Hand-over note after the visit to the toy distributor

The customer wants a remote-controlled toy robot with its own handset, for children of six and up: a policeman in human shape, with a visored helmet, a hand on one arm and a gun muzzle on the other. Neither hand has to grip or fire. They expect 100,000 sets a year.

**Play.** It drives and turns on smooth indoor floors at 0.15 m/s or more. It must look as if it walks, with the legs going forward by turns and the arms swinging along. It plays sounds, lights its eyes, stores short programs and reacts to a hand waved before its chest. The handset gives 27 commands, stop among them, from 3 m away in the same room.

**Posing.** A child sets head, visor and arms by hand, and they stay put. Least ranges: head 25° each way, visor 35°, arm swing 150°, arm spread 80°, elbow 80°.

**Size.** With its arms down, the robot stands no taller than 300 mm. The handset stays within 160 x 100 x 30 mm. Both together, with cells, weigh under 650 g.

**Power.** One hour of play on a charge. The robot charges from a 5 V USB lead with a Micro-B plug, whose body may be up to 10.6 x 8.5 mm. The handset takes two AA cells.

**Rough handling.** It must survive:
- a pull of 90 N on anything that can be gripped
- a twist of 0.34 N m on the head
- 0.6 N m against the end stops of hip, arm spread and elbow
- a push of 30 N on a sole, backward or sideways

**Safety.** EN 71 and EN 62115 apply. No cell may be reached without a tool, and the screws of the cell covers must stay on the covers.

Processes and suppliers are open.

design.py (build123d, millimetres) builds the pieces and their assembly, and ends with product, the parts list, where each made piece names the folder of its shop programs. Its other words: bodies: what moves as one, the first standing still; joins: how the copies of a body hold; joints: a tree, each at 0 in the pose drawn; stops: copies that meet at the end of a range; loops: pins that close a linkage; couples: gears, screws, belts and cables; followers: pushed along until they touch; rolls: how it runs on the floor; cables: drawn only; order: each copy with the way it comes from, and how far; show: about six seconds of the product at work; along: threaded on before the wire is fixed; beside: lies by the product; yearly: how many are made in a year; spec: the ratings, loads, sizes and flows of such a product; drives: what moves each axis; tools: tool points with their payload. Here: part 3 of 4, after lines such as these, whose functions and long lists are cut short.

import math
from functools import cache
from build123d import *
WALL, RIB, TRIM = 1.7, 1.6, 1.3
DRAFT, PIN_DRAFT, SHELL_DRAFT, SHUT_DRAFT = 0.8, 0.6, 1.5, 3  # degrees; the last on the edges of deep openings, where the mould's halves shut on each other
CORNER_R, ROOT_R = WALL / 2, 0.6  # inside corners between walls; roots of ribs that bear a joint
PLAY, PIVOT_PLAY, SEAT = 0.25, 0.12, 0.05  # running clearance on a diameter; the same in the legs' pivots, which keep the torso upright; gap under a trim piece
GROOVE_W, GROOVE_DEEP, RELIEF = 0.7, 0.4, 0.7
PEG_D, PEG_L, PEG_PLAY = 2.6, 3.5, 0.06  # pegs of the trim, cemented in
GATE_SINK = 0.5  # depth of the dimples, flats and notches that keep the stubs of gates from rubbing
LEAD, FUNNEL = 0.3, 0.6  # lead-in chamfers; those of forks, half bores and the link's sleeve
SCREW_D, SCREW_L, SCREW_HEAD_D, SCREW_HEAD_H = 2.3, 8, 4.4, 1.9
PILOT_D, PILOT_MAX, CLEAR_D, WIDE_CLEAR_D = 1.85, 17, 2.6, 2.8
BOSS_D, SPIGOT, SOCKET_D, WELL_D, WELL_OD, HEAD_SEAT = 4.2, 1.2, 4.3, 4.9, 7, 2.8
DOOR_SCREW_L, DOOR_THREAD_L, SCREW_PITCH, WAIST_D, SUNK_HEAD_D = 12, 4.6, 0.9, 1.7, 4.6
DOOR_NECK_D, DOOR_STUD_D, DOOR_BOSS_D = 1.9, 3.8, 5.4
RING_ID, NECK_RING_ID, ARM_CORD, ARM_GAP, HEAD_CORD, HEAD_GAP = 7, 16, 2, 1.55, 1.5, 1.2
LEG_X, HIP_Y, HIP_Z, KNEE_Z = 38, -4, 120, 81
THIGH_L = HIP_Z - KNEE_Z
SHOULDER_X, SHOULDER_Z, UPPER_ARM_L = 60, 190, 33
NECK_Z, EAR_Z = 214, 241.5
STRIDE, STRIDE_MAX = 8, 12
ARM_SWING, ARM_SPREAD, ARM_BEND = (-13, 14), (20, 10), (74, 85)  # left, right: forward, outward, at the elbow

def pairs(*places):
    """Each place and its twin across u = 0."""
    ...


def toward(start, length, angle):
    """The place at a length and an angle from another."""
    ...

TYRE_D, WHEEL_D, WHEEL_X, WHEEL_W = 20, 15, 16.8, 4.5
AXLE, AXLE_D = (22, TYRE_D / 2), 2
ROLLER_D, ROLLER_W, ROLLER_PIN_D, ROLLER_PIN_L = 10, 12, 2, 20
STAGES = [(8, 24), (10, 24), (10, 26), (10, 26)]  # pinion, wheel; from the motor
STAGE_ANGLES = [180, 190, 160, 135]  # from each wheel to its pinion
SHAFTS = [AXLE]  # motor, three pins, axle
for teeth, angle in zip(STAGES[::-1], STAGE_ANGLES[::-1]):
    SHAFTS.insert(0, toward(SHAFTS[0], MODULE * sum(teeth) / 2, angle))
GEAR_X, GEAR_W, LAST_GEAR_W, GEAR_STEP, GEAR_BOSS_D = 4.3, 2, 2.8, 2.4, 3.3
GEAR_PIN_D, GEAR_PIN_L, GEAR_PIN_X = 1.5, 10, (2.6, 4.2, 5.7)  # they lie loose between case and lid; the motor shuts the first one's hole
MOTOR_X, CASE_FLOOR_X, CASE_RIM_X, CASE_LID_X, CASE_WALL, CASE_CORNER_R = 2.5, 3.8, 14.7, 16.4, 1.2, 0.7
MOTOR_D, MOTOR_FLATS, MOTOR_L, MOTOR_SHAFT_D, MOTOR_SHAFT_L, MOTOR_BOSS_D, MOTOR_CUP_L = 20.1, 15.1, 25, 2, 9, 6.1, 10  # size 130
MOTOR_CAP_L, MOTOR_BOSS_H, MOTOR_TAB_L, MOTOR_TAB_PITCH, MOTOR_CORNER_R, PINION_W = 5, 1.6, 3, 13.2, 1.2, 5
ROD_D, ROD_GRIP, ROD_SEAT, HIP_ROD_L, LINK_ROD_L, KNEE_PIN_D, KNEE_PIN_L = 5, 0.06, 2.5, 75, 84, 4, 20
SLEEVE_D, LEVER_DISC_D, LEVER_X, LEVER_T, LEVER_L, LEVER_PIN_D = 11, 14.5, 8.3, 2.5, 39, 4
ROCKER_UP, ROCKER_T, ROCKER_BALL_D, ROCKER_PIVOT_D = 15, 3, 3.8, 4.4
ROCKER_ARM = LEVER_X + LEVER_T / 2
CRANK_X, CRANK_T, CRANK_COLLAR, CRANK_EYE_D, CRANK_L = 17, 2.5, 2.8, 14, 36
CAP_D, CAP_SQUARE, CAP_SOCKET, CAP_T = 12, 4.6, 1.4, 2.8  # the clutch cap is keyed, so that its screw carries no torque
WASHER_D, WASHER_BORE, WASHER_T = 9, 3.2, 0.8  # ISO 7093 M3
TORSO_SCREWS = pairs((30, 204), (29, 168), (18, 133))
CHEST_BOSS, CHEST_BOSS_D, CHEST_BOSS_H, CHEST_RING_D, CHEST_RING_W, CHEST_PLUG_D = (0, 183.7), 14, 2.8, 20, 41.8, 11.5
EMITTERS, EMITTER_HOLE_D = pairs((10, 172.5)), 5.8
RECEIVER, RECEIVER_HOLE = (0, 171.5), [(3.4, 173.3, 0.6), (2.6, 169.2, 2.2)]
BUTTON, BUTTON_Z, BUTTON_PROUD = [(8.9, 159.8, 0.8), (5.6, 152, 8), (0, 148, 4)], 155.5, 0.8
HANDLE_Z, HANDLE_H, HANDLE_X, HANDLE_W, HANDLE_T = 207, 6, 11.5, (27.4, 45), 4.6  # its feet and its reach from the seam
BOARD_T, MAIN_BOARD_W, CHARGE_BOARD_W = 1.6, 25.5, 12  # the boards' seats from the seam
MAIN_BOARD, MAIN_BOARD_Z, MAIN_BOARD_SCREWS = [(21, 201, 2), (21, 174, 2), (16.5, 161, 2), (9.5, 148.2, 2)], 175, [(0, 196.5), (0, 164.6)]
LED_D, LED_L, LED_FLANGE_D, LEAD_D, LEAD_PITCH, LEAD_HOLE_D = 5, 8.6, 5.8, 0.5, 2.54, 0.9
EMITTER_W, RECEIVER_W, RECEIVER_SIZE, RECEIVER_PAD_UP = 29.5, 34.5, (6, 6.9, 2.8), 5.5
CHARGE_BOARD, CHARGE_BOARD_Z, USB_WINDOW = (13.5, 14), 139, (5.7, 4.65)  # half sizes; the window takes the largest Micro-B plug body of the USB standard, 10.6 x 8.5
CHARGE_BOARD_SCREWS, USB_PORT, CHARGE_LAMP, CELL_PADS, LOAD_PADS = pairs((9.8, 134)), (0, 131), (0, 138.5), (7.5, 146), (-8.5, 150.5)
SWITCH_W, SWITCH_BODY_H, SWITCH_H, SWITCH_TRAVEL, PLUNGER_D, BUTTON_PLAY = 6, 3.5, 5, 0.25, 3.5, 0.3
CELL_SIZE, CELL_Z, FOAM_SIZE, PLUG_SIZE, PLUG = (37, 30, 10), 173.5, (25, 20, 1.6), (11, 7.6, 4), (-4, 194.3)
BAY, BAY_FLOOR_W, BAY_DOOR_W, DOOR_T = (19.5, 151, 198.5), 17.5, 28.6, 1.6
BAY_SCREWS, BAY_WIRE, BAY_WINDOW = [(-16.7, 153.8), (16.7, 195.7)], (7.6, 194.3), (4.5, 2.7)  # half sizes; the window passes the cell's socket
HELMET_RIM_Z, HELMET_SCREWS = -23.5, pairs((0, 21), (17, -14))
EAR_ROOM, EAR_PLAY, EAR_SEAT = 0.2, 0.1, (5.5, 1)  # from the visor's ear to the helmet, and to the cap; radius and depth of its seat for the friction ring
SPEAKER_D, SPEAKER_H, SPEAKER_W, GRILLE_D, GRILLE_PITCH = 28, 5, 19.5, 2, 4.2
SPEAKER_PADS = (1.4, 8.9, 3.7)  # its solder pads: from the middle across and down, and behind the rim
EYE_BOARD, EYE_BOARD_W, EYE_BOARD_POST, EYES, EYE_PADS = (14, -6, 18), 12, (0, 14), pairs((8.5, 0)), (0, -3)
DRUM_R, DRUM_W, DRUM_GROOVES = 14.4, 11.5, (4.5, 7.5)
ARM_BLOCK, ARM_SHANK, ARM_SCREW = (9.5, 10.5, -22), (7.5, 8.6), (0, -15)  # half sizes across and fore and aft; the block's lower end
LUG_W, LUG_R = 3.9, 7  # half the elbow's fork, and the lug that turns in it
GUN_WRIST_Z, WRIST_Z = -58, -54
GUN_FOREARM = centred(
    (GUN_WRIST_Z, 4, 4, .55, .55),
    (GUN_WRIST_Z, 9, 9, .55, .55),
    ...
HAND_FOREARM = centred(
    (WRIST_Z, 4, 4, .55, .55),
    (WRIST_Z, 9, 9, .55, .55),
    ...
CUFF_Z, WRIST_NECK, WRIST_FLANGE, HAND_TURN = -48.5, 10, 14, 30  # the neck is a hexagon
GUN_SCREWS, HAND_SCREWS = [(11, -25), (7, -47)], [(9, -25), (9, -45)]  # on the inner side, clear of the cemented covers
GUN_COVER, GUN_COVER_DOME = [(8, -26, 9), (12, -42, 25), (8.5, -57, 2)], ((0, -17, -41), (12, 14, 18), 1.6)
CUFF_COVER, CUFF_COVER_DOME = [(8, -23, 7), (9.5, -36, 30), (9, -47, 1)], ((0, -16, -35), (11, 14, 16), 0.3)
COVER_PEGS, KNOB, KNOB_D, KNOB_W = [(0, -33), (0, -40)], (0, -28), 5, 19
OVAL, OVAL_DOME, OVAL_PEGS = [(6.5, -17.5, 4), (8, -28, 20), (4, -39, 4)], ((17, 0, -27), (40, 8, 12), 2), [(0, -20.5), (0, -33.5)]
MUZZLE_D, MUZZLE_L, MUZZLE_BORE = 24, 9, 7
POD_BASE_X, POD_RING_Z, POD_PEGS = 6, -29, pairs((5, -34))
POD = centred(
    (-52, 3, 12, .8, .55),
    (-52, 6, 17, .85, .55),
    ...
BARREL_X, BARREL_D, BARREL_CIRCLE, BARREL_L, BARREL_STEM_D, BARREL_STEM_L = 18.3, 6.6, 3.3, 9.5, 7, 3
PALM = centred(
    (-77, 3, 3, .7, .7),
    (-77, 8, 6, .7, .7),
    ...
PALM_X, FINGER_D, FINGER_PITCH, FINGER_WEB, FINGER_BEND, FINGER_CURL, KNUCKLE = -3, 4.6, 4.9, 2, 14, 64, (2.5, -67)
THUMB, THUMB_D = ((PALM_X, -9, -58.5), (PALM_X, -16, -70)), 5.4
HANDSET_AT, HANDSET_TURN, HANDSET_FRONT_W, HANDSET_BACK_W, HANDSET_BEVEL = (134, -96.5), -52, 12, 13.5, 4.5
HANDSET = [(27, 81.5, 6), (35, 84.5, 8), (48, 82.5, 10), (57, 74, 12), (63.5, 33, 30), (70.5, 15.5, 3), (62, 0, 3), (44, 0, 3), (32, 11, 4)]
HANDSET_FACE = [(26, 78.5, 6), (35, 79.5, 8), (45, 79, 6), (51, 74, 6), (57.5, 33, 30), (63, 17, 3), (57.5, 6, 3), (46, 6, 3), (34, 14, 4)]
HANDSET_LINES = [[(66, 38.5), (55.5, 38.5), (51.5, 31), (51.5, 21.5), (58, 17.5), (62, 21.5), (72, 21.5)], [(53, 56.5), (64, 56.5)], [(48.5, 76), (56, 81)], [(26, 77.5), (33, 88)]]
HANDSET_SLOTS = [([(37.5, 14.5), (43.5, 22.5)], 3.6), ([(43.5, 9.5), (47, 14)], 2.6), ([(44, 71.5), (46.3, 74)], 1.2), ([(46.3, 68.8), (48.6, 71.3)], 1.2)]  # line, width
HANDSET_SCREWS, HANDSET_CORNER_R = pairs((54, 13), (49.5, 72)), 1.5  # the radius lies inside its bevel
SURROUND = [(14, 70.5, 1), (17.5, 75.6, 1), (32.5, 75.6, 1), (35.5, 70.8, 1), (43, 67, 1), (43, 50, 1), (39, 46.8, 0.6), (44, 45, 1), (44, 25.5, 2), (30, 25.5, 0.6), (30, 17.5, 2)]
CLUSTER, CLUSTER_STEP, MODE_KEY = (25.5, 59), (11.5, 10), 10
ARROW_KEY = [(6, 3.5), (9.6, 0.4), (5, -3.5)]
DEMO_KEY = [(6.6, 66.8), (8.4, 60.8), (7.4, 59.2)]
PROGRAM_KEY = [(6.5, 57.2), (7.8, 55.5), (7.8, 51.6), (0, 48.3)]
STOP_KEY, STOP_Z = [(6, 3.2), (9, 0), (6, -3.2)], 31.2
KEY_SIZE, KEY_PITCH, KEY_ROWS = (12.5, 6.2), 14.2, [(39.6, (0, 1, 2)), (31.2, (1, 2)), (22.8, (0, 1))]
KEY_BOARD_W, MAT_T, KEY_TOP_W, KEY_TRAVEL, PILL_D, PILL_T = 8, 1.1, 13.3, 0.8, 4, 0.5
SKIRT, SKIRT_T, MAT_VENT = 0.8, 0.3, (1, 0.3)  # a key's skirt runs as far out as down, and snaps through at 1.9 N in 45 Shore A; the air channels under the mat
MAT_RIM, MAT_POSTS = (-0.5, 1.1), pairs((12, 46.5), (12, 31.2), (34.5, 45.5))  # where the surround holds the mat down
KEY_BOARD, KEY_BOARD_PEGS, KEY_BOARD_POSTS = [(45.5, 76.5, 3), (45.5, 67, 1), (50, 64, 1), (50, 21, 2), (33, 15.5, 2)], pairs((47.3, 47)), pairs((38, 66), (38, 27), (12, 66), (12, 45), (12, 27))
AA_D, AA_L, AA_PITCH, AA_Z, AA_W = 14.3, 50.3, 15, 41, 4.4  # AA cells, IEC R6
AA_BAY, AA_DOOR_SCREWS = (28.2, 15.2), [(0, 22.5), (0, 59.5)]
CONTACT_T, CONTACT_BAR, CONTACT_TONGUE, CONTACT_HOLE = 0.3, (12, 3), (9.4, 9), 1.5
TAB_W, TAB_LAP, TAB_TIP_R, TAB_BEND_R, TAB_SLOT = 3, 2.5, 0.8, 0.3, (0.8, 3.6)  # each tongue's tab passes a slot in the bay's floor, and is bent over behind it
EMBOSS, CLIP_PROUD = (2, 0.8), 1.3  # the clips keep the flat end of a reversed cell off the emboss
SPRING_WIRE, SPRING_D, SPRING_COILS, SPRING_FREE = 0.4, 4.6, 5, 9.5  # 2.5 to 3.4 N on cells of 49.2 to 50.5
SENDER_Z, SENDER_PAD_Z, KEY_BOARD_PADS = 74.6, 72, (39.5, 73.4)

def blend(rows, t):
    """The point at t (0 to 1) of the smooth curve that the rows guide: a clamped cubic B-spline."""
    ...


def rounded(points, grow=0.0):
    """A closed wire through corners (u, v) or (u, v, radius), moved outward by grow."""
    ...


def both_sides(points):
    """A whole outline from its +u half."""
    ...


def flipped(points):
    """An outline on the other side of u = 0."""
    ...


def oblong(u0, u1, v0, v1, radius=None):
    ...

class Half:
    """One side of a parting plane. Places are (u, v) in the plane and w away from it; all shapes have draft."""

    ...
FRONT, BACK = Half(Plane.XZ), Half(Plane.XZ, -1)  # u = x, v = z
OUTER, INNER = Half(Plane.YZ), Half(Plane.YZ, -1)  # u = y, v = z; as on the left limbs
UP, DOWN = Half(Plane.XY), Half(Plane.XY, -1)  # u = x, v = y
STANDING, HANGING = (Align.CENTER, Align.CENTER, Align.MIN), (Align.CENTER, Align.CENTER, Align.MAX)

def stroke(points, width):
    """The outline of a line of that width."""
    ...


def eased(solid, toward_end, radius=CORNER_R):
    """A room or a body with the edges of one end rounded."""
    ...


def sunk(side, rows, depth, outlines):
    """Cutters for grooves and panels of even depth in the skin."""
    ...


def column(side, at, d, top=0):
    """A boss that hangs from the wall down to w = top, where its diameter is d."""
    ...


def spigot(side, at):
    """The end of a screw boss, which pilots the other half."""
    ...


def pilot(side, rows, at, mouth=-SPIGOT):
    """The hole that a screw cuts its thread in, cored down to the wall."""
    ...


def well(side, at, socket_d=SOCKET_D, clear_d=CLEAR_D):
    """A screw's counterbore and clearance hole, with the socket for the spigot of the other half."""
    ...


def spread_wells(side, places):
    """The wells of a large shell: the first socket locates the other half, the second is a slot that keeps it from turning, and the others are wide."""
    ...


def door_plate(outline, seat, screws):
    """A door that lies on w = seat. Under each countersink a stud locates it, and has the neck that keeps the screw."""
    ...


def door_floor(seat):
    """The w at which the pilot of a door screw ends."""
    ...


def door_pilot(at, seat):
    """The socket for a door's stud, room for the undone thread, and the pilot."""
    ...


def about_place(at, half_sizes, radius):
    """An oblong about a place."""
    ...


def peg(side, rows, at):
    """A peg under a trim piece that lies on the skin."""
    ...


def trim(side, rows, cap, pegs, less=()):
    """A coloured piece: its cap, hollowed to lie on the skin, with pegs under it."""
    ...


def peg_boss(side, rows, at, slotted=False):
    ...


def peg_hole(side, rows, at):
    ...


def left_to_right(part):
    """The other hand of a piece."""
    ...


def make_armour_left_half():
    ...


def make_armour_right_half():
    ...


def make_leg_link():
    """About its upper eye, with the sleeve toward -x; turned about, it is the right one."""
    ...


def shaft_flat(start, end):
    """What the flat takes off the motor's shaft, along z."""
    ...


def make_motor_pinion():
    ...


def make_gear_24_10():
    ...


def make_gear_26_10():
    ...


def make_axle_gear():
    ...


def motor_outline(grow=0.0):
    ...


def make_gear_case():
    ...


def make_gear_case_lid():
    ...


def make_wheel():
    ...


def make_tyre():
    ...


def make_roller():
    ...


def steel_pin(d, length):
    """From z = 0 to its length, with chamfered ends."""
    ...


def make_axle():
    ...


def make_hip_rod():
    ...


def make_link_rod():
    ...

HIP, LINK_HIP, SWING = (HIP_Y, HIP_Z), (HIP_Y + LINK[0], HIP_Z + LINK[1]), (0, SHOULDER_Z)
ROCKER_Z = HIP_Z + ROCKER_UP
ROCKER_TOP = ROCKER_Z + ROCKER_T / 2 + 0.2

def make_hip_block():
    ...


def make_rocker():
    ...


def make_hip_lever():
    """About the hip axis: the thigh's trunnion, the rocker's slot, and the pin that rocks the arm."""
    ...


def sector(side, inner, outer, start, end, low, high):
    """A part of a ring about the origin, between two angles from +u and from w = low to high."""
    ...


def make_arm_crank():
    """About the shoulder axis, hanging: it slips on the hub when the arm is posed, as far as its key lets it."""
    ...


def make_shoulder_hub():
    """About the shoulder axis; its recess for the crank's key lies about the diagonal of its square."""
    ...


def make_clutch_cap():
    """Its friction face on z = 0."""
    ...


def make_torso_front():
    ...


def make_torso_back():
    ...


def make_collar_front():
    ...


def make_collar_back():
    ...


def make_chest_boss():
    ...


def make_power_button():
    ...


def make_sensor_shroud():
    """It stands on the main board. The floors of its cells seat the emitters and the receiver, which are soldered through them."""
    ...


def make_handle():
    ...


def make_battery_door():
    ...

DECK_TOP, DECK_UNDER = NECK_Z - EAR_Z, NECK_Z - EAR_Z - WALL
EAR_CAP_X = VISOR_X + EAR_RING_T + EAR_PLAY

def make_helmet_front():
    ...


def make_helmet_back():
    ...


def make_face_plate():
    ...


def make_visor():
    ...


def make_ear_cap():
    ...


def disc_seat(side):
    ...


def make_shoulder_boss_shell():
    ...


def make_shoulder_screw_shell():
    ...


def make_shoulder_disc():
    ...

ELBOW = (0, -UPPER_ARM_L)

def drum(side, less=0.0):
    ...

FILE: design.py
def upper_arm_body(side):
    across, fore, end = ARM_BLOCK
    block = side.prism(oblong(-fore, fore, end, -5, 2.5), 0, across)
    low, heel, toe = ELBOW[1] - ARM_SHANK[1], 3.5, ARM_SHANK[1] - 0.2  # the heel carries the elbow's stop
    shank = side.prism([(ARM_SHANK[1], -15), (ARM_SHANK[1], low, heel), (-ARM_SHANK[1], low, toe), (-ARM_SHANK[1], -15)], 0, ARM_SHANK[0])
    return drum(side).fuse(block, shank)


def upper_arm_room(side, wall=WALL):
    """The inside of a half, with its corners rounded."""
    across, fore, end = ARM_BLOCK
    corner, hub = WALL + CORNER_R + 0.3, drum(side, wall).solid()
    block = side.prism(oblong(-fore, fore, end, -5, corner), 0, across - wall, grow=-wall)
    shank = side.prism(oblong(-ARM_SHANK[1], ARM_SHANK[1], ELBOW[1] + LUG_R, -15, corner), 0, ARM_SHANK[0] - wall, grow=-wall)  # it ends over the fork's roof
    return hub.fillet(CORNER_R, [edge for edge in hub.edges() if abs((edge @ 0.5).X) > 1]).fuse(eased(block, side.pull), eased(shank, side.pull))


def upper_arm_openings(side):
    """The fork: its roof stops the forearm when bent, its rear web when straight."""
    fork = [(-12, ELBOW[1] + LUG_R + 0.1), (LUG_R + 0.1, ELBOW[1] + LUG_R + 0.1, 3), (LUG_R + 0.1, ELBOW[1] - 12), (-12, ELBOW[1] - 12)]
    return [side.opening(fork, LUG_W, LUG_W, grow=-0.05), BACK.pin((0, 0), WELL_OD + PLAY + 0.1, -DRUM_W - 1, DRUM_W + 1, 0)]


def upper_arm_half(side):
    screwed = side is INNER
    pivot = side.pin(ELBOW, WELL_OD, LUG_W + 1, 0, 0.5)
    with BuildPart() as arm:
        add(upper_arm_body(side))
        add(upper_arm_room(side).cut(column(side, ARM_SCREW, WELL_OD if screwed else BOSS_D)), mode=Mode.SUBTRACT)
        add(upper_arm_openings(side), mode=Mode.SUBTRACT)
        add(pivot)
        if screwed:
            add([well(side, at) for at in (ARM_SCREW, ELBOW)], mode=Mode.SUBTRACT)
        else:
            add([spigot(side, at) for at in (ARM_SCREW, ELBOW)])
            add([side.pin(at, PILOT_D, -SPIGOT, deep - 1.2, lead=0.15) for at, deep in ((ARM_SCREW, ARM_BLOCK[0]), (ELBOW, ARM_SHANK[0]))], mode=Mode.SUBTRACT)
    return arm.part


@cache
def make_upper_arm_boss_half():
    return upper_arm_half(OUTER)


@cache
def make_upper_arm_screw_half():
    return upper_arm_half(INNER)


def make_right_upper_arm_boss_half():
    return left_to_right(make_upper_arm_boss_half())


def make_right_upper_arm_screw_half():
    return left_to_right(make_upper_arm_screw_half())


def cover_seats(ways):
    return [way.pin(at, PEG_D + 0.1, 9, 20, 0) for way in ways for at in COVER_PEGS]


def wrist_neck(low, high, grow=0.0, turn=0):
    """A hexagon along z; a corner lies on +x before it is turned."""
    return UP.prism([toward((0, 0), WRIST_NECK / math.sqrt(3), turn + angle) for angle in range(0, 360, 60)], low, high, grow, draft=0)


def wrist_opening(rows):
    return wrist_neck(rows[0][0] - 2, rows[0][0] + WALL + 1, 0.08, HAND_TURN)


def forearm_half(side, rows, screws, pegs, covers, cuff=False):
    """Drawn for the left side; the inner half takes the screws, the outer half the friction ring."""
    posts = [column(side, at, WELL_OD if side is INNER else BOSS_D) for at in screws] + [peg_boss(side, rows, at) for at in pegs]
    with BuildPart() as arm:
        add(side.skin(rows))
        if cuff:
            add(sunk(side, rows, GROOVE_DEEP, [oblong(-20, 20, CUFF_Z - 0.4, CUFF_Z)]), mode=Mode.SUBTRACT)
        add(side.prism(both_sides([(LUG_R, LUG_R, LUG_R - 0.1), (LUG_R, -12)]), 0, LUG_W if side is INNER else LUG_W - PLAY, draft=PIN_DRAFT))
        add(side.prism(oblong(-LUG_R, LUG_R, LUG_R - GATE_SINK, 2 * LUG_R), 0, LUG_W, draft=-PIN_DRAFT), mode=Mode.SUBTRACT)  # the flat for the gate
        add(side.skin(rows, -WALL).cut(*posts), mode=Mode.SUBTRACT)
        holes = [side.pin((0, 0), WELL_OD + PLAY, 0, LUG_W, -0.5), wrist_opening(rows), *cover_seats(covers), *(peg_hole(side, rows, at) for at in pegs)]
        if side is INNER:
            holes += [well(side, at) for at in screws]
        else:
            add([spigot(side, at) for at in screws])
            holes += [side.pin((0, 0), RING_ID + 2 * ARM_CORD + 0.8, LUG_W - ARM_GAP, LUG_W, 0), *(pilot(side, rows, at) for at in screws)]
        add(holes, mode=Mode.SUBTRACT)
    return arm.part


def make_gun_arm_outer():
    return forearm_half(OUTER, GUN_FOREARM, GUN_SCREWS, OVAL_PEGS, [FRONT])


def make_gun_arm_inner():
    return forearm_half(INNER, GUN_FOREARM, GUN_SCREWS, OVAL_PEGS, [FRONT])


def make_hand_arm_outer():
    return left_to_right(forearm_half(OUTER, HAND_FOREARM, HAND_SCREWS, POD_PEGS, [FRONT, BACK], cuff=True))


def make_hand_arm_inner():
    return left_to_right(forearm_half(INNER, HAND_FOREARM, HAND_SCREWS, [], [FRONT, BACK], cuff=True))


def forearm(rows, grow, swell=None):
    return OUTER.skin(rows, grow, swell).fuse(INNER.skin(rows, grow, swell))


def forearm_cover(rows, outline, dome, knob=False):
    """It is cemented over the seam, where its pegs locate it."""
    with BuildPart() as cover:
        add(forearm(rows, 1.1, dome) & FRONT.prism(both_sides(outline), 1, 24, grow=0.15))
        if knob:
            add(FRONT.pin(KNOB, KNOB_D, KNOB_W, 12, -DRAFT, lead=-0.6))
        add(forearm(rows, SEAT), mode=Mode.SUBTRACT)
        add([FRONT.pin(at, PEG_D, forearm_width(rows, at[1]) - PEG_L, forearm_width(rows, at[1]) + 0.6, 0, lead=-LEAD) for at in COVER_PEGS])
    return cover.part


def forearm_width(rows, z):
    """The forearm's half width at its seam."""
    return min((blend(rows, i / 200) for i in range(201)), key=lambda row: abs(row[0] - z))[2]


def make_gun_cover():
    return forearm_cover(GUN_FOREARM, GUN_COVER, GUN_COVER_DOME)


def make_cuff_cover():
    return forearm_cover(HAND_FOREARM, CUFF_COVER, CUFF_COVER_DOME)


def make_knob_cover():
    return forearm_cover(HAND_FOREARM, CUFF_COVER, CUFF_COVER_DOME, knob=True)


def make_arm_oval():
    return trim(OUTER, GUN_FOREARM, OUTER.skin(GUN_FOREARM, 0.9, OVAL_DOME) & OUTER.prism(both_sides(OVAL), 1, 24, grow=0.15), OVAL_PEGS)


def make_muzzle():
    r, back, face, flange = MUZZLE_D / 2, GUN_WRIST_Z - 0.2, GUN_WRIST_Z - MUZZLE_L, GUN_WRIST_Z + WALL + 0.3
    with BuildPart() as muzzle:
        add(UP.turned((0, 0), [(0, back), (r, back), (r - 0.1, face + 2), (r - 1.8, face), (MUZZLE_BORE / 2 + 2, face), (MUZZLE_BORE / 2 + 1.5, face - 0.8), (0, face - 0.8)]))
        add([wrist_neck(back, flange, turn=HAND_TURN), UP.pin((0, 0), WRIST_FLANGE, flange, flange + WALL, 0)])
        add(DOWN.pin((0, 0), MUZZLE_BORE, -face + 1, -flange - 0.3, 1), mode=Mode.SUBTRACT)
        add([sector(DOWN, MUZZLE_BORE / 2 + 2.2, r - 2.2, a + 12, a + 108, -face - 1, -face + 1) for a in (90, 210, 330)], mode=Mode.SUBTRACT)
        add(muzzle_core(), mode=Mode.SUBTRACT)
    return muzzle.part


def muzzle_core():
    inner, outer, floor = WRIST_FLANGE / 2 + 0.3, MUZZLE_D / 2 - 1.5, GUN_WRIST_Z - MUZZLE_L + 2.8
    return UP.turned((0, 0), [(inner, GUN_WRIST_Z), (outer, GUN_WRIST_Z), (outer - 0.2, floor), (inner + 0.1, floor)])


POD_SIDE = Half(Plane.YZ.offset(POD_BASE_X))


def barrel_socket():
    return UP.pin((BARREL_X, 0), BARREL_STEM_D + PEG_PLAY, POD[0][0] - 1, POD[0][0] + BARREL_STEM_L + 0.2, 0)


def make_gun_pod():
    nose = POD_SIDE.prism(oblong(-15, 15, -56, POD[0][0] + BARREL_STEM_L + 1.3), -1, 30, draft=-DRAFT)
    with BuildPart() as pod:
        add(POD_SIDE.skin(POD))
        add(sunk(POD_SIDE, POD, GROOVE_DEEP, [oblong(-20, 20, POD_RING_Z, POD_RING_Z + 0.4)]), mode=Mode.SUBTRACT)
        add(POD_SIDE.skin(POD, -WALL).cut(nose, *(column(POD_SIDE, at, 3.8) for at in POD_PEGS)), mode=Mode.SUBTRACT)
        add([OUTER.skin(HAND_FOREARM, SEAT), barrel_socket()], mode=Mode.SUBTRACT)
        add([peg(OUTER, HAND_FOREARM, at) for at in POD_PEGS])
    return left_to_right(pod.part)


def make_barrels():
    """They stand on z = 0, with the stem below."""
    places = [toward((0, 0), BARREL_CIRCLE, angle) for angle in (0, 120, 240)]
    with BuildPart() as barrels:
        add([UP.pin(at, BARREL_D, 0, BARREL_L) for at in places] + [UP.pin((0, 0), 4, 0, BARREL_L - 0.8)])
        add(UP.pin((0, 0), BARREL_STEM_D, -BARREL_STEM_L, 0, 0, lead=-LEAD))
        add([UP.pin(at, BARREL_D - 3, BARREL_L, 2) for at in places] + [UP.pin((0, 0), BARREL_STEM_D - 3, -BARREL_STEM_L, 0)], mode=Mode.SUBTRACT)
    return barrels.part


PALM_SIDE = Half(Plane.YZ.offset(PALM_X))
FINGER_AXIS = Axis((KNUCKLE[0] - FINGER_BEND, 0, KNUCKLE[1]), (0, 1, 0))


def finger(y, section, radius):
    """A section swept round the fingers' bend, its ends rounded; all tips have their middle at FINGER_CURL."""
    with BuildPart() as digit:
        with BuildSketch(Plane.XY.offset(KNUCKLE[1])):
            with Locations((KNUCKLE[0], y)):
                add(section)
        revolve(axis=FINGER_AXIS, revolution_arc=FINGER_CURL + math.degrees(radius / FINGER_BEND))
        fillet(digit.faces().sort_by(Axis.X)[0].edges() if y else digit.edges().filter_by(Axis.Y), radius)
    return digit.part


def thumb():
    root, tip = map(Vector, THUMB)
    with BuildPart() as digit:
        with Locations(Plane(root, z_dir=tip - root)):
            Cylinder(THUMB_D / 2, (tip - root).length, align=STANDING)
        fillet(digit.edges().filter_by(GeomType.CIRCLE), THUMB_D / 2 - 0.3)
    return digit.part


def wrist_core():
    return INNER.prism(oblong(-2.6, 2.6, WRIST_Z - 4, WRIST_Z + WALL + 0.2, 1), WRIST_FLANGE / 2 + 1, -2.5)


def make_hand():
    flange = WRIST_Z + WALL + 0.3
    fingers = [finger(0, Rectangle(FINGER_WEB, 3 * FINGER_PITCH), FINGER_WEB / 2 - 0.2)]
    fingers += [finger(FINGER_PITCH * (i - 1.5), Circle(FINGER_D / 2), FINGER_D / 2 - 0.3) for i in range(4)]
    disc = UP.pin((0, 0), WRIST_FLANGE, flange - 1, flange + WALL + 1, 0)
    with BuildPart() as hand:
        add(fingers)
        add(PALM_SIDE.skin(PALM))
        add(thumb())
        add([wrist_neck(WRIST_Z - 2, flange + 1), *(side.wedge(disc, -10, 10, flange, flange + WALL) for side in (OUTER, INNER))])
        hollow = PALM_SIDE.skin(PALM, -2.2)
        add([hollow, Solid.extrude(hollow.faces().sort_by(Axis.X)[0], (-THUMB_D, 0, 0)), wrist_core()], mode=Mode.SUBTRACT)
    return left_to_right(hand.part)


# ---------------------------------------------------------------- handset


def keys():
    """The middle and the outline of each of the 27 keys."""
    def shifted(outline, x, z):
        return (x, z), [(x + u, z + v, 0.8) for u, v in outline]

    arrow, (dx, dz), found = both_sides(ARROW_KEY), CLUSTER_STEP, []
    for x, z in pairs(CLUSTER):
        found += [shifted(oblong(-MODE_KEY / 2, MODE_KEY / 2, -MODE_KEY / 2 + 0.3, MODE_KEY / 2 - 0.3), x, z)]
        found += [shifted([(u, way * v) for u, v in arrow], x, z + way * dz) for way in (1, -1)]
        found += [shifted([(way * v * 1.2, u * 0.92) for u, v in arrow], x + way * dx, z) for way in (1, -1)]
    for outline in (DEMO_KEY, PROGRAM_KEY):
        middle = (outline[0][1] + outline[-1][1]) / 2
        found.append(shifted([(u, v - middle) for u, v in both_sides(outline)], 0, middle))
    found.append(shifted(both_sides(STOP_KEY), 0, STOP_Z))
    plain = oblong(-KEY_SIZE[0] / 2, KEY_SIZE[0] / 2, -KEY_SIZE[1] / 2, KEY_SIZE[1] / 2)
    return found + [shifted(plain, *at) for z, columns in KEY_ROWS for at in pairs(*(((i + 0.5) * KEY_PITCH, z) for i in columns))]


def handset_body(side, depth, less=0.0):
    rim, face = both_sides(HANDSET), both_sides(HANDSET_FACE)
    shoulder = depth - HANDSET_BEVEL - less * 0.4
    lean = shoulder * math.tan(math.radians(DRAFT))
    return Solid.make_loft([side.level(0) * rounded(rim, -less), side.level(shoulder) * rounded(rim, -less - lean), side.level(depth - less) * rounded(face, -less * 0.4)], ruled=True)


def handset_room(side, depth):
    """The inside of a half, rounded along both edges of the bevel."""
    room = handset_body(side, depth, WALL)
    _, _, shoulder, _, face = room.edges().group_by(Axis((0, 0, 0), side.pull))
    return room.fillet(HANDSET_CORNER_R, shoulder + face)


def sender_hole():
    return UP.pin((0, 0), 5.2, SENDER_Z, SENDER_Z + 10, 0)


def surround_window():
    return FRONT.prism(both_sides(SURROUND), HANDSET_FRONT_W - WALL - 1, HANDSET_FRONT_W + 1, grow=0.12, draft=0)


def make_handset_front():
    side, depth = FRONT, HANDSET_FRONT_W
    posts = [column(side, at, BOSS_D) for at in HANDSET_SCREWS] + [column(side, at, 3.6, KEY_BOARD_W) for at in KEY_BOARD_PEGS]
    posts += [side.pin(at, 2, KEY_BOARD_W - BOARD_T - 1, KEY_BOARD_W + 1, 0, lead=-LEAD) for at in KEY_BOARD_PEGS]
    marks = [stroke(line, GROOVE_W) for line in HANDSET_LINES] + [[(*corner, 0.4 * width) for corner in stroke(line, width)] for line, width in HANDSET_SLOTS]
    cutters = Compound([side.prism(outline, -1, depth + 1, draft=-PIN_DRAFT) for mark in marks for outline in (mark, flipped(mark))])
    with BuildPart() as front:
        add(handset_body(side, depth))
        add(cutters.cut(handset_body(side, depth, GROOVE_DEEP)), mode=Mode.SUBTRACT)
        add(handset_room(side, depth).cut(*posts), mode=Mode.SUBTRACT)
        add([spigot(side, at) for at in HANDSET_SCREWS])
        add([surround_window(), sender_hole(), *(side.pin(at, PILOT_D, -SPIGOT, depth - WALL - 1.5, lead=0.15) for at in HANDSET_SCREWS)], mode=Mode.SUBTRACT)
    return front.part


AA_FLOOR_W, AA_DOOR_W = AA_W - AA_D / 2, HANDSET_BACK_W - DOOR_T


def aa_door_outline():
    return both_sides([(5, AA_Z + 23, 3), (8, AA_Z + AA_BAY[1] + 1.2, 1), (AA_BAY[0] + 1.2, AA_Z + AA_BAY[1] + 1.2, 2),
                       (AA_BAY[0] + 1.2, AA_Z - AA_BAY[1] - 1.2, 2), (8, AA_Z - AA_BAY[1] - 1.2, 1), (5, AA_Z - 23, 3)])


def aa_liner(grow):
    pocket = BACK.prism(about_place((0, AA_Z), AA_BAY, CORNER_R + 0.15), AA_FLOOR_W - grow, HANDSET_BACK_W + 1, grow=grow, draft=-0.5)
    return [eased(pocket, FRONT.pull, CORNER_R + grow / 2),
            BACK.prism(aa_door_outline(), AA_DOOR_W - grow, HANDSET_BACK_W + 1, grow=grow + 0.15, draft=-0.5)]


def make_handset_back():
    side, depth, board = BACK, HANDSET_BACK_W, BOARD_T - KEY_BOARD_W
    inside = [*aa_liner(RIB), *(column(side, at, DOOR_BOSS_D, door_floor(AA_DOOR_W) - 1.2) for at in AA_DOOR_SCREWS), *(column(side, at, WELL_OD) for at in HANDSET_SCREWS)]
    wall, rows = CONTACT_X - CONTACT_T, ((AA_Z - AA_PITCH + 0.4, 2), (AA_Z, 2.4), (AA_Z + AA_PITCH - 0.4, 2))
    clips = [oblong(way * (wall - CLIP_PROUD), way * (wall + 1), z - half, z + half) for way in (1, -1) for z, half in rows]
    with BuildPart() as back:
        add(handset_body(side, depth))
        add(handset_room(side, depth), mode=Mode.SUBTRACT)
        add([part & side.prism(both_sides(HANDSET), -10, depth - 0.5, grow=-4.5, draft=0) for part in inside[:4]])
        add([part & handset_body(side, depth, 0.8) for part in inside[4:]])
        add([side.pin(at, 3, board, depth - 1 if abs(at[0]) > AA_BAY[0] or abs(at[1] - AA_Z) > AA_BAY[1] else AA_FLOOR_W - 1, -PIN_DRAFT) for at in KEY_BOARD_POSTS])
        pocket, recess = aa_liner(0)
        add([pocket.cut(*(side.prism(clip, AA_FLOOR_W - 1, AA_DOOR_W - 0.2, draft=0.5) for clip in clips)), recess], mode=Mode.SUBTRACT)
        add([side.prism(oblong(way * (wall - 0.1), way * (CONTACT_X + 0.2), low, high), CONTACT_W, AA_DOOR_W, draft=0) for way, low, high in contact_spans()], mode=Mode.SUBTRACT)
        holes = spread_wells(side, HANDSET_SCREWS) + [door_pilot(at, AA_DOOR_W) for at in AA_DOOR_SCREWS]
        add(holes + [sender_hole(), *tab_slots()], mode=Mode.SUBTRACT)
    return back.part


CONTACT_X, CONTACT_W = AA_BAY[0], AA_DOOR_W - 0.2 - CONTACT_BAR[1]  # the contacts' backs, and the floor of their slots
AA_START = CONTACT_X - CONTACT_T - EMBOSS[1] - AA_L
SPRING_L = CONTACT_X - CONTACT_T + AA_START
AA_ROWS = [(0, AA_Z + way * AA_PITCH / 2) for way in (1, -1)]
TAB_SEAT_W = AA_FLOOR_W - RIB  # the back of the bay's floor
TAB_REACH = CONTACT_W - TAB_SEAT_W - TAB_BEND_R  # from a contact's bar to where its tabs bend


def contact_spans():
    """The end of the bay, and from where to where, that each contact's bar stands."""
    half = CONTACT_BAR[0] / 2 + 0.1
    return [(1, AA_Z + way * AA_PITCH / 2 - half, AA_Z + way * AA_PITCH / 2 + half) for way in (1, -1)] + [(-1, AA_Z - AA_PITCH / 2 - half, AA_Z + AA_PITCH / 2 + half)]


def tab_slots():
    """Through the bay's floor, at the foot of its end walls."""
    across, along = TAB_SLOT
    outlines = [oblong(way * (CONTACT_X - across), way * CONTACT_X, z - along / 2, z + along / 2) for way in (1, -1) for _, z in AA_ROWS]
    return [BACK.prism(outline, TAB_SEAT_W - 1, AA_FLOOR_W + 1, draft=0) for outline in outlines]


def make_handset_door():
    return door_plate(aa_door_outline(), AA_DOOR_W, AA_DOOR_SCREWS)


MAT_TOP_W, PILL_W = KEY_BOARD_W + MAT_T, KEY_BOARD_W + KEY_TRAVEL
KEY_FOOT_W = MAT_TOP_W + SKIRT
MAT_MIDDLE = Pos(FRONT.at(0, AA_Z, PILL_W + PILL_T))  # the mat's origin, level with the backs of the pills


def make_key_surround():
    """It guides the keys above their skirts; its rim and posts hold the mat on the board."""
    outline, flange, roof = both_sides(SURROUND), HANDSET_FRONT_W - WALL, KEY_FOOT_W + 0.1
    with BuildPart() as surround:
        add(FRONT.prism(outline, MAT_TOP_W, flange, grow=MAT_RIM[1], draft=0))
        add(FRONT.prism(outline, flange, HANDSET_FRONT_W + 0.2, draft=0))
        add(FRONT.prism(outline, MAT_TOP_W, roof, grow=MAT_RIM[0], draft=0).cut(*(FRONT.pin(at, 2, MAT_TOP_W, roof, 0) for at in MAT_POSTS)), mode=Mode.SUBTRACT)
        add([FRONT.prism(key, roof, HANDSET_FRONT_W + 0.2, grow=0.2, draft=-0.5) for _, key in keys()], mode=Mode.SUBTRACT)
    return surround.part


def mat_pockets():
    """The room under each key and its skirt, round the post that carries the pill."""
    inside, pockets = SKIRT_T * math.sqrt(2), []
    for at, key in keys():
        rims = [FRONT.level(w) * rounded(key, out - inside) for w, out in ((KEY_BOARD_W, SKIRT), (MAT_TOP_W, SKIRT), (KEY_FOOT_W, 0))]
        pockets.append(Solid.make_loft(rims, ruled=True).cut(FRONT.pin(at, PILL_D, PILL_W + PILL_T, KEY_FOOT_W, 0)))
    return pockets


def mat_vents():
    """Channels from pocket to pocket, so that a pressed key traps no air."""
    (width, depth), (x, z), (dx, dz) = MAT_VENT, CLUSTER, CLUSTER_STEP
    rows = [[(-(columns[-1] + 0.5) * KEY_PITCH, height), ((columns[-1] + 0.5) * KEY_PITCH, height)] for height, columns in KEY_ROWS]
    lines = rows + [[(0, PROGRAM_KEY[0][1] - 2), (0, DEMO_KEY[-1][1] + 2)]] + [line for u, _ in pairs(CLUSTER) for line in ([(u, z - dz), (u, z + dz)], [(u - dx, z), (u + dx, z)])]
    return [FRONT.prism(stroke(line, width), KEY_BOARD_W, KEY_BOARD_W + depth, draft=0) for line in lines]


def make_key_mat():
    """Each key stands on a sloping skirt, and presses its carbon pill on the board."""
    with BuildPart() as mat, Locations(MAT_MIDDLE.inverse()):
        add(FRONT.prism(both_sides(SURROUND), KEY_BOARD_W, MAT_TOP_W, grow=MAT_RIM[1], draft=0))
        add([FRONT.prism(key, MAT_TOP_W, KEY_FOOT_W, grow=SKIRT, draft=45) for _, key in keys()])
        add([FRONT.prism(key, KEY_FOOT_W, KEY_TOP_W, draft=2) for _, key in keys()])
        add(mat_pockets(), mode=Mode.SUBTRACT)
        add(mat_vents(), mode=Mode.SUBTRACT)
    return mat.part


def contact_outline(places, tab_end, *tip_r):
    """A bar along x from y = 0 up, with a tongue below it at each place, whose tab runs on to y = -tab_end."""
    (length, height), (width, reach) = CONTACT_BAR, CONTACT_TONGUE
    start, end = places[0] - length / 2, places[-1] + length / 2
    tongue = both_sides([(-width / 2, 0, 0.3), (-width / 2, -reach, 1.5), (-TAB_W / 2, -reach, 0.3), (-TAB_W / 2, -tab_end, *tip_r)])
    tongues = [(x + u, *rest) for x in places for u, *rest in tongue]
    return [(start, 0, 0.4), *tongues, (end, 0, 0.4), (end, height, 0.4), (start, height, 0.4)]


def contact_plate(places, outline):
    """Flat on z = 0. Each emboss meets a cell's pip, or seats a spring; the hole pilots the strip."""
    top, height = EMBOSS
    with BuildPart() as plate:
        extrude(Face(rounded(outline)), CONTACT_T, dir=(0, 0, 1))
        for z, mode in ((CONTACT_T, Mode.ADD), (0, Mode.SUBTRACT)):
            with Locations(*((x, AA_W - CONTACT_W, z) for x in places)):
                Cone(top / 2 + height, top / 2, height, align=STANDING, mode=mode)
        with Locations((places[0], 0, CONTACT_T)):
            Hole(CONTACT_HOLE / 2)
    return plate.part


def tab_hook():
    """The end of a tab, as it is bent over."""
    outer = TAB_BEND_R + CONTACT_T
    with BuildPart() as hook:
        with BuildSketch(Plane.YZ), Locations((-TAB_REACH, outer)):
            Circle(outer)
            Circle(TAB_BEND_R, mode=Mode.SUBTRACT)
            Rectangle(outer, outer, align=Align.MAX, mode=Mode.INTERSECT)
            with Locations((-TAB_BEND_R, 0)):
                Rectangle(CONTACT_T, TAB_LAP, align=(Align.MAX, Align.MIN))
        extrude(amount=TAB_W / 2, both=True)
        fillet(hook.edges().filter_by(Axis.Y).group_by(Axis.Z)[-1], TAB_TIP_R)
    return hook.part


def contact(places):
    """As it is set: its tabs keep it in the bay while the door is off."""
    with BuildPart() as plate:
        add(contact_plate(places, contact_outline(places, TAB_REACH)))
        with Locations(*((x, 0, 0) for x in places)):
            add(tab_hook())
    return plate.part


def make_cell_contact():
    return contact([0])


def make_cell_bridge():
    return contact([-AA_PITCH / 2, AA_PITCH / 2])


def make_cell_spring():
    with BuildPart() as spring:
        Cylinder(SPRING_D / 2, SPRING_L, align=STANDING)
        Hole(SPRING_D / 2 - SPRING_WIRE)
    return spring.part


# ---------------------------------------------------------------- boards


def board(outline, middle, holes):
    """A bare board about its middle height; holes are (place, diameter)."""
    with BuildPart() as bare:
        with BuildSketch():
            add(Face(rounded([(u, v - middle, *rest) for u, v, *rest in outline])))
            for (u, v), d in holes:
                with Locations((u, v - middle)):
                    Circle(d / 2, mode=Mode.SUBTRACT)
        extrude(amount=BOARD_T)
    return bare.part


def lead_places(at, count):
    return [(at[0] + LEAD_PITCH * (i - (count - 1) / 2), at[1]) for i in range(count)]


RECEIVER_PADS = (RECEIVER[0], RECEIVER[1] + RECEIVER_PAD_UP)


def sensor_leads():
    return [place for at in EMITTERS for place in lead_places(at, 2)] + lead_places(RECEIVER_PADS, 3)


def make_main_board():
    return board(both_sides(MAIN_BOARD), MAIN_BOARD_Z, [(at, CLEAR_D) for at in MAIN_BOARD_SCREWS] + [(at, LEAD_HOLE_D) for at in sensor_leads()])


def make_charge_board():
    across, up = CHARGE_BOARD
    return board(oblong(-across, across, CHARGE_BOARD_Z - up, CHARGE_BOARD_Z + up, 1.5), CHARGE_BOARD_Z, [(at, CLEAR_D) for at in CHARGE_BOARD_SCREWS])


def make_eye_board():
    return board(oblong(-EYE_BOARD[0], *EYE_BOARD, 1.5), 0, [(EYE_BOARD_POST, CLEAR_D)])


def make_key_board():
    return board(both_sides(KEY_BOARD), AA_Z, [(at, 2.2) for at in KEY_BOARD_PEGS] + [(at, LEAD_HOLE_D) for at in lead_places((0, SENDER_PAD_Z), 2)])


# ---------------------------------------------------------------- bought parts


def screw_of(profile, top):
    """A profile of (radius, z) with a cross recess in its top."""
    with BuildPart() as screw:
        with BuildSketch(Plane.XZ):
            Polygon((0, profile[0][1]), *profile, (0, top), align=None)
        revolve(axis=Axis.Z)
        with Locations((0, 0, top)):
            for turn in (0, 90):
                Box(2.4, 0.6, 1.1, rotation=(0, 0, turn), align=HANGING, mode=Mode.SUBTRACT)
    return screw.part


def make_screw():
    r, head = SCREW_D / 2, SCREW_HEAD_D / 2
    return screw_of([(0.25, -SCREW_L), (r, 0.8 * SCREW_D - SCREW_L), (r, 0), (head, 0), (head, 1.1), (head - 0.75, SCREW_HEAD_H)], SCREW_HEAD_H)


def make_door_screw():
    """Blunt, with its thread at the tip only."""
    r, waist, head, start = SCREW_D / 2, WAIST_D / 2, SUNK_HEAD_D / 2, DOOR_THREAD_L - DOOR_SCREW_L
    return screw_of([(waist, -DOOR_SCREW_L), (r, LEAD - DOOR_SCREW_L), (r, start), (waist, start), (waist, waist - head), (head, 0)], 0)

def make_key_pill():
    with BuildPart() as pill:
        Cylinder(PILL_D / 2, PILL_T, align=STANDING)
    return pill.part


def make_washer():
    with BuildPart() as washer:
        Cylinder(WASHER_D / 2, WASHER_T, align=STANDING)
        Hole(WASHER_BORE / 2)
    return washer.part


def o_ring(bore, cord):
    with BuildPart() as ring:
        Torus((bore + cord) / 2, cord / 2)
    return ring.part


def make_arm_ring():
    return o_ring(RING_ID, ARM_CORD)


def make_visor_ring():
    return o_ring(RING_ID, HEAD_CORD)


def make_neck_ring():
    return o_ring(NECK_RING_ID, HEAD_CORD)


def make_gear_pin():
    return steel_pin(GEAR_PIN_D, GEAR_PIN_L)


def make_roller_pin():
    return steel_pin(ROLLER_PIN_D, ROLLER_PIN_L)


def make_knee_pin():
    return steel_pin(KNEE_PIN_D, KNEE_PIN_L)


def make_motor():
    with BuildPart() as motor:
        extrude(motor_outline(), MOTOR_CAP_L - MOTOR_L)
        fillet(motor.faces().sort_by(Axis.Z)[-1].edges(), 0.9)
        extrude(motor_outline(-0.5), -MOTOR_L)
        Cylinder(MOTOR_BOSS_D / 2, MOTOR_BOSS_H, align=STANDING)
        Cylinder(MOTOR_SHAFT_D / 2 + 0.02, 2 * MOTOR_BOSS_H + 2, mode=Mode.SUBTRACT)
        with Locations((0, 0, -MOTOR_L)):
            Cylinder(MOTOR_BOSS_D / 2, MOTOR_TAB_L / 2, align=HANGING)
            with GridLocations(MOTOR_TAB_PITCH, 0, 2, 1):
                Box(0.4, 2, MOTOR_TAB_L, align=HANGING)
    return motor.part


def make_motor_shaft():
    with BuildPart() as shaft:
        with Locations((0, 0, MOTOR_SHAFT_L)):
            Cylinder(MOTOR_SHAFT_D / 2, MOTOR_SHAFT_L + MOTOR_BOSS_H + 0.9, align=HANGING)
        chamfer(shaft.edges().group_by(Axis.Z)[-1], 0.2)
        add(shaft_flat(GEAR_X - MOTOR_X, MOTOR_SHAFT_L), mode=Mode.SUBTRACT)
    return shaft.part


def make_speaker():
    """Its rim on z = 0, its magnet and terminals below."""
    r = SPEAKER_D / 2
    with BuildPart() as speaker:
        with BuildSketch(Plane.XZ):
            Polygon((r, 0), (r - 2, 0), (r - 2, -0.4), (4.9, -1.8), (0, -0.6), (0, -SPEAKER_H), (6.75, -SPEAKER_H), (6.75, -3.1), (11.4, -3.1), (11.7, -1.1), (r, -1.1), align=None)
        revolve(axis=Axis.Z)
        with Locations((0, -SPEAKER_PADS[1], -3.1)):
            Box(5, 3.6, SPEAKER_PADS[2] - 3.1, align=HANGING)
    return speaker.part


def make_cell():
    with BuildPart() as cell:
        Box(*CELL_SIZE, align=STANDING)
        fillet(cell.edges().filter_by(Axis.X), 1.5)
    return cell.part


def make_cell_pad():
    with BuildPart() as pad:
        Box(*FOAM_SIZE, align=HANGING)
    return pad.part


def make_cell_plug():
    """A mated pair, with its wires along x."""
    with BuildPart() as plug:
        Box(*PLUG_SIZE, align=STANDING)
        chamfer(plug.edges().filter_by(Axis.X).group_by(Axis.Z)[-1], 0.6)
    return plug.part


def make_aa_cell():
    with BuildPart() as cell:
        Cylinder(AA_D / 2, AA_L - 1.2, align=STANDING)
        chamfer(cell.edges().filter_by(GeomType.CIRCLE), 0.45)
        Cylinder(2.55, AA_L, align=STANDING)
    return cell.part


def make_switch():
    with BuildPart() as switch:
        Box(SWITCH_W, SWITCH_W, SWITCH_BODY_H, align=STANDING)
        with GridLocations(0, 4.5, 1, 2):
            Box(SWITCH_W + 3, 0.7, 0.3, align=STANDING)
        with Locations((0, 0, SWITCH_BODY_H)):
            Cylinder(PLUNGER_D / 2 + 0.05, 0.8 + SWITCH_TRAVEL, align=HANGING, mode=Mode.SUBTRACT)
    return switch.part


def make_switch_plunger():
    with BuildPart() as plunger:
        with Locations((0, 0, SWITCH_H)):
            Cylinder(PLUNGER_D / 2, SWITCH_H - SWITCH_BODY_H + 0.8, align=HANGING)
    return plunger.part


def leads(count, drop, back=0):
    """Leads from z = 0 down, and then bent to +y."""
    with BuildPart() as wires:
        for x, _ in lead_places((0, 0), count):
            with BuildLine() as path:
                if back:
                    FilletPolyline((x, 0, 0), (x, 0, -drop), (x, back, -drop), radius=1)
                else:
                    Line((x, 0, 0), (x, 0, -drop))
            with BuildSketch(Plane((x, 0, 0))):
                Circle(LEAD_D / 2)
            sweep(path=path.line)
    return wires.part


def led(drop, back=0):
    with BuildPart() as lamp:
        Cylinder(LED_D / 2, LED_L, align=STANDING)
        fillet(lamp.edges().group_by(Axis.Z)[-1], LED_D / 2 - 0.1)
        Cylinder(LED_FLANGE_D / 2, 1, align=STANDING)
        add(leads(2, drop, back))
    return lamp.part


def make_emitter():
    return led(EMITTER_W - MAIN_BOARD_W + BOARD_T + 1)


def make_sender():
    return led(SENDER_Z - SENDER_PAD_Z, KEY_BOARD_W)


def make_receiver():
    """It looks along +z from its back at z = 0. It stands on its head, so from +x to -x its leads are OUT, GND and VS; they are bent back."""
    width, height, depth = RECEIVER_SIZE
    with BuildPart() as receiver:
        Box(width, height, depth, align=STANDING)
        with Locations((0, 0, depth)):
            Sphere(2)
        add(Location((0, height / 2, depth / 2), (90, 0, 180)) * leads(3, RECEIVER_PAD_UP - height / 2, RECEIVER_W + depth / 2 - MAIN_BOARD_W + BOARD_T + 1))
    return receiver.part


# ---------------------------------------------------------------- where the links stand; left first, then right

SIDES, HANDS = ("left", "right"), (1, -1)
OUTSIDES, INSIDES = (OUTER, INNER), (INNER, OUTER)
ABOUT = (Rot(0, 0, 0), Rot(0, 0, 180))
LEAN = [way * math.radians(STRIDE) for way in HANDS]
CRANK_ANGLES = [math.degrees(math.atan2(HIP_Y + LEVER_L * math.sin(a), SHOULDER_Z - HIP_Z - LEVER_L * math.cos(a))) for a in LEAN]

TRUNK = Pos(0, 0, THIGH_L * (math.cos(LEAN[0]) - 1))
HEAD = TRUNK * Pos(0, 0, EAR_Z)
THIGHS = [TRUNK * Pos(way * LEG_X, *HIP) * Rot(-way * STRIDE, 0, 0) for way in HANDS]
LINKS = [TRUNK * Pos(way * LEG_X, *LINK_HIP) * Rot(-way * STRIDE, 0, 0) for way in HANDS]
BOOTS = [Pos(way * LEG_X, HIP_Y - THIGH_L * math.sin(a), 0) for way, a in zip(HANDS, LEAN)]
LEVERS = [TRUNK * Pos(0, *HIP) * Rot(-way * STRIDE, 0, 0) * about for way, about in zip(HANDS, ABOUT)]
ROCKER = TRUNK * Pos(0, HIP_Y, ROCKER_Z) * Rot(0, 0, math.degrees(math.asin(ROCKER_UP * math.tan(LEAN[0]) / ROCKER_ARM)))
CRANKS = [TRUNK * Pos(0, *SWING) * Rot(angle, 0, 0) * about for angle, about in zip(CRANK_ANGLES, ABOUT)]
HUBS = [TRUNK * Pos(0, *SWING) * Rot(turn - swing, 0, 0) * about for swing, turn, about in zip(ARM_SWING, (0, 90), ABOUT)]
ARM_ROOTS = [TRUNK * Pos(way * SHOULDER_X, *SWING) * Rot(-swing, 0, 0) for way, swing in zip(HANDS, ARM_SWING)]
SHOULDERS = [root * about for root, about in zip(ARM_ROOTS, ABOUT)]
UPPER_ARMS = [root * Rot(0, -way * spread, 0) for root, way, spread in zip(ARM_ROOTS, HANDS, ARM_SPREAD)]
GUN_ARM, HAND_ARM = FOREARMS = [upper * Pos(0, *ELBOW) * Rot(-bend, 0, 0) for upper, bend in zip(UPPER_ARMS, ARM_BEND)]
REMOTE = Pos(*HANDSET_AT) * Rot(0, 0, HANDSET_TURN)

GEAR_ANGLES = [0]  # each wheel has a gap where its pinion has a tooth
for (pinion_teeth, wheel_teeth), angle in zip(STAGES, STAGE_ANGLES):
    GEAR_ANGLES.append(angle + (180 - pinion_teeth * (GEAR_ANGLES[-1] - angle - 180)) / wheel_teeth)
GEARS = [OUTER.seat(at, GEAR_X + max(i - 1, 0) * GEAR_STEP) * Rot(0, 0, angle) for i, (at, angle) in enumerate(zip(SHAFTS, GEAR_ANGLES))]
MOTOR = OUTER.seat(SHAFTS[0], MOTOR_X)
WHEELS = [boot * side.seat(AXLE, WHEEL_X) for boot in BOOTS for side in OUTSIDES]


def contact_seat(way, z):
    return Plane((way * CONTACT_X, CONTACT_W, z), x_dir=(0, 0, way), z_dir=(-way, 0, 0)).location


if __name__ == "__main__":
    screw, door_screw, ring, visor_ring, clutch_cap, spring = make_screw(), make_door_screw(), make_arm_ring(), make_visor_ring(), make_clutch_cap(), make_cell_spring()
    armour_left, armour_right, link, roller, roller_pin, knee_pin = make_armour_left_half(), make_armour_right_half(), make_leg_link(), make_roller(), make_roller_pin(), make_knee_pin()
    case, lid, motor, shaft, pinion, gear_pin = make_gear_case(), make_gear_case_lid(), make_motor(), make_motor_shaft(), make_motor_pinion(), make_gear_pin()
    fast_gear, slow_gear, axle_gear, axle, wheel, tyre = make_gear_24_10(), make_gear_26_10(), make_axle_gear(), make_axle(), make_wheel(), make_tyre()
    lever, crank, hub, boss_shell, screw_shell = make_hip_lever(), make_arm_crank(), make_shoulder_hub(), make_shoulder_boss_shell(), make_shoulder_screw_shell()
    disc, oval, pill = make_shoulder_disc(), make_arm_oval(), make_key_pill()
    ear_cap, emitter, cell_contact, aa_cell = make_ear_cap(), make_emitter(), make_cell_contact(), make_aa_cell()
    assembly = Compound(children=[
        TRUNK * make_torso_front(),  # Torso front-1
        TRUNK * make_torso_back(),  # Torso back-1
        *[TRUNK * BACK.seat(at, HEAD_SEAT) * screw for at in TORSO_SCREWS],  # Torso screw
        TRUNK * make_collar_front(),  # Collar front-1
        TRUNK * make_collar_back(),  # Collar back-1
        TRUNK * FRONT.seat(CHEST_BOSS, CHEST_RING_W) * make_chest_boss(),  # Chest boss-1
        TRUNK * make_power_button(),  # Power button-1
        TRUNK * make_handle(),  # Handle-1
        *[TRUNK * FRONT.seat(at, HEAD_SEAT - HANDLE_W[0]) * screw for at in pairs((HANDLE_X, HANDLE_Z))],  # Handle screw
        TRUNK * BACK.seat((0, MAIN_BOARD_Z), -MAIN_BOARD_W) * make_main_board(),  # Main board-1
        *[TRUNK * BACK.seat(at, BOARD_T - MAIN_BOARD_W) * screw for at in MAIN_BOARD_SCREWS],  # Main board screw
        TRUNK * FRONT.seat((0, BUTTON_Z), MAIN_BOARD_W) * make_switch(),  # Switch-1
        TRUNK * FRONT.seat((0, BUTTON_Z), MAIN_BOARD_W) * make_switch_plunger(),  # Switch plunger-1
        TRUNK * make_sensor_shroud(),  # Sensor shroud-1
        *[TRUNK * FRONT.seat(at, EMITTER_W) * emitter for at in EMITTERS],  # Infrared emitter
        TRUNK * FRONT.seat(RECEIVER, RECEIVER_W) * make_receiver(),  # Infrared receiver-1
        TRUNK * BACK.seat((0, CHARGE_BOARD_Z), CHARGE_BOARD_W - BOARD_T) * make_charge_board(),  # Charge board-1
        *[TRUNK * FRONT.seat(at, BOARD_T - CHARGE_BOARD_W) * screw for at in CHARGE_BOARD_SCREWS],  # Charge board screw
        TRUNK * BACK.seat((0, CELL_Z), BAY_FLOOR_W) * make_cell(),  # Lithium cell-1
        TRUNK * BACK.seat(PLUG, BAY_FLOOR_W) * make_cell_plug(),  # Cell plug-1
        TRUNK * BACK.seat((0, CELL_Z), BAY_DOOR_W) * make_cell_pad(),  # Cell pad-1
        TRUNK * make_battery_door(),  # Battery door-1
        *[TRUNK * BACK.seat(at, BAY_DOOR_W + DOOR_T) * door_screw for at in BAY_SCREWS],  # Battery door screw

        HEAD * make_helmet_front(),  # Helmet front-1
        HEAD * make_helmet_back(),  # Helmet back-1
        *[HEAD * BACK.seat(at, HEAD_SEAT) * screw for at in HELMET_SCREWS],  # Helmet screw
        HEAD * make_face_plate(),  # Face plate-1
        HEAD * FRONT.seat((0, 0), EYE_BOARD_W - BOARD_T) * make_eye_board(),  # Eye board-1
        HEAD * BACK.seat(EYE_BOARD_POST, BOARD_T - EYE_BOARD_W) * screw,  # Eye board screw-1
        HEAD * BACK.seat((0, 0), SPEAKER_W) * make_speaker(),  # Speaker-1
        HEAD * Pos(0, 0, DECK_UNDER - HEAD_GAP / 2) * make_neck_ring(),  # Neck ring-1
        HEAD * make_visor(),  # Visor-1
        *[HEAD * side.seat((0, 0), EAR_CAP_X - (EAR_PLAY + EAR_SEAT[1]) / 2) * visor_ring for side in OUTSIDES],  # Visor ring
        *[HEAD * side.seat((0, 0), EAR_CAP_X) * ear_cap for side in OUTSIDES],  # Ear cap

        TRUNK * make_hip_block(),  # Hip block-1
        TRUNK * OUTER.seat(HIP, -HIP_ROD_L / 2) * make_hip_rod(),  # Hip rod-1
        TRUNK * OUTER.seat(LINK_HIP, -LINK_ROD_L / 2) * make_link_rod(),  # Link rod-1
        ROCKER * make_rocker(),  # Rocker-1
        TRUNK * Pos(0, HIP_Y, ROCKER_TOP) * make_washer(),  # Rocker washer-1
        TRUNK * Pos(0, HIP_Y, ROCKER_TOP + WASHER_T) * screw,  # Rocker screw-1
        *[place * lever for place in LEVERS],  # Hip lever
        *[place * crank for place in CRANKS],  # Arm crank
        *[place * hub for place in HUBS],  # Shoulder hub
        *[place * INNER.seat((0, 0), ARM_GAP / 2 - CRANK_X) * ring for place in HUBS],  # Clutch ring
        *[place * INNER.seat((0, 0), ARM_GAP - CRANK_X) * clutch_cap for place in HUBS],  # Clutch cap
        *[place * INNER.seat((0, 0), ARM_GAP + CAP_T - CRANK_X) * screw for place in HUBS],  # Clutch screw

        *[place * boss_shell for place in SHOULDERS],  # Shoulder boss shell
        *[place * screw_shell for place in SHOULDERS],  # Shoulder screw shell
        *[place * BACK.seat((0, 0), HEAD_SEAT) * screw for place in SHOULDERS],  # Shoulder screw
        *[place * FRONT.seat((0, 0), DRUM_W + ARM_GAP / 2) * ring for place in SHOULDERS],  # Shoulder ring
        *[place * disc_seat(side) * disc for place in SHOULDERS for side in (FRONT, BACK)],  # Shoulder disc
        UPPER_ARMS[0] * make_upper_arm_boss_half(),  # Upper arm boss half-1
        UPPER_ARMS[0] * make_upper_arm_screw_half(),  # Upper arm screw half-1
        UPPER_ARMS[1] * make_right_upper_arm_boss_half(),  # Right upper arm boss half-1
        UPPER_ARMS[1] * make_right_upper_arm_screw_half(),  # Right upper arm screw half-1
        *[place * side.seat(at, HEAD_SEAT) * screw for place, side in zip(UPPER_ARMS, INSIDES) for at in (ARM_SCREW, ELBOW)],  # Upper arm screw
        *[place * side.seat((0, 0), LUG_W - ARM_GAP / 2) * ring for place, side in zip(FOREARMS, OUTSIDES)],  # Elbow ring
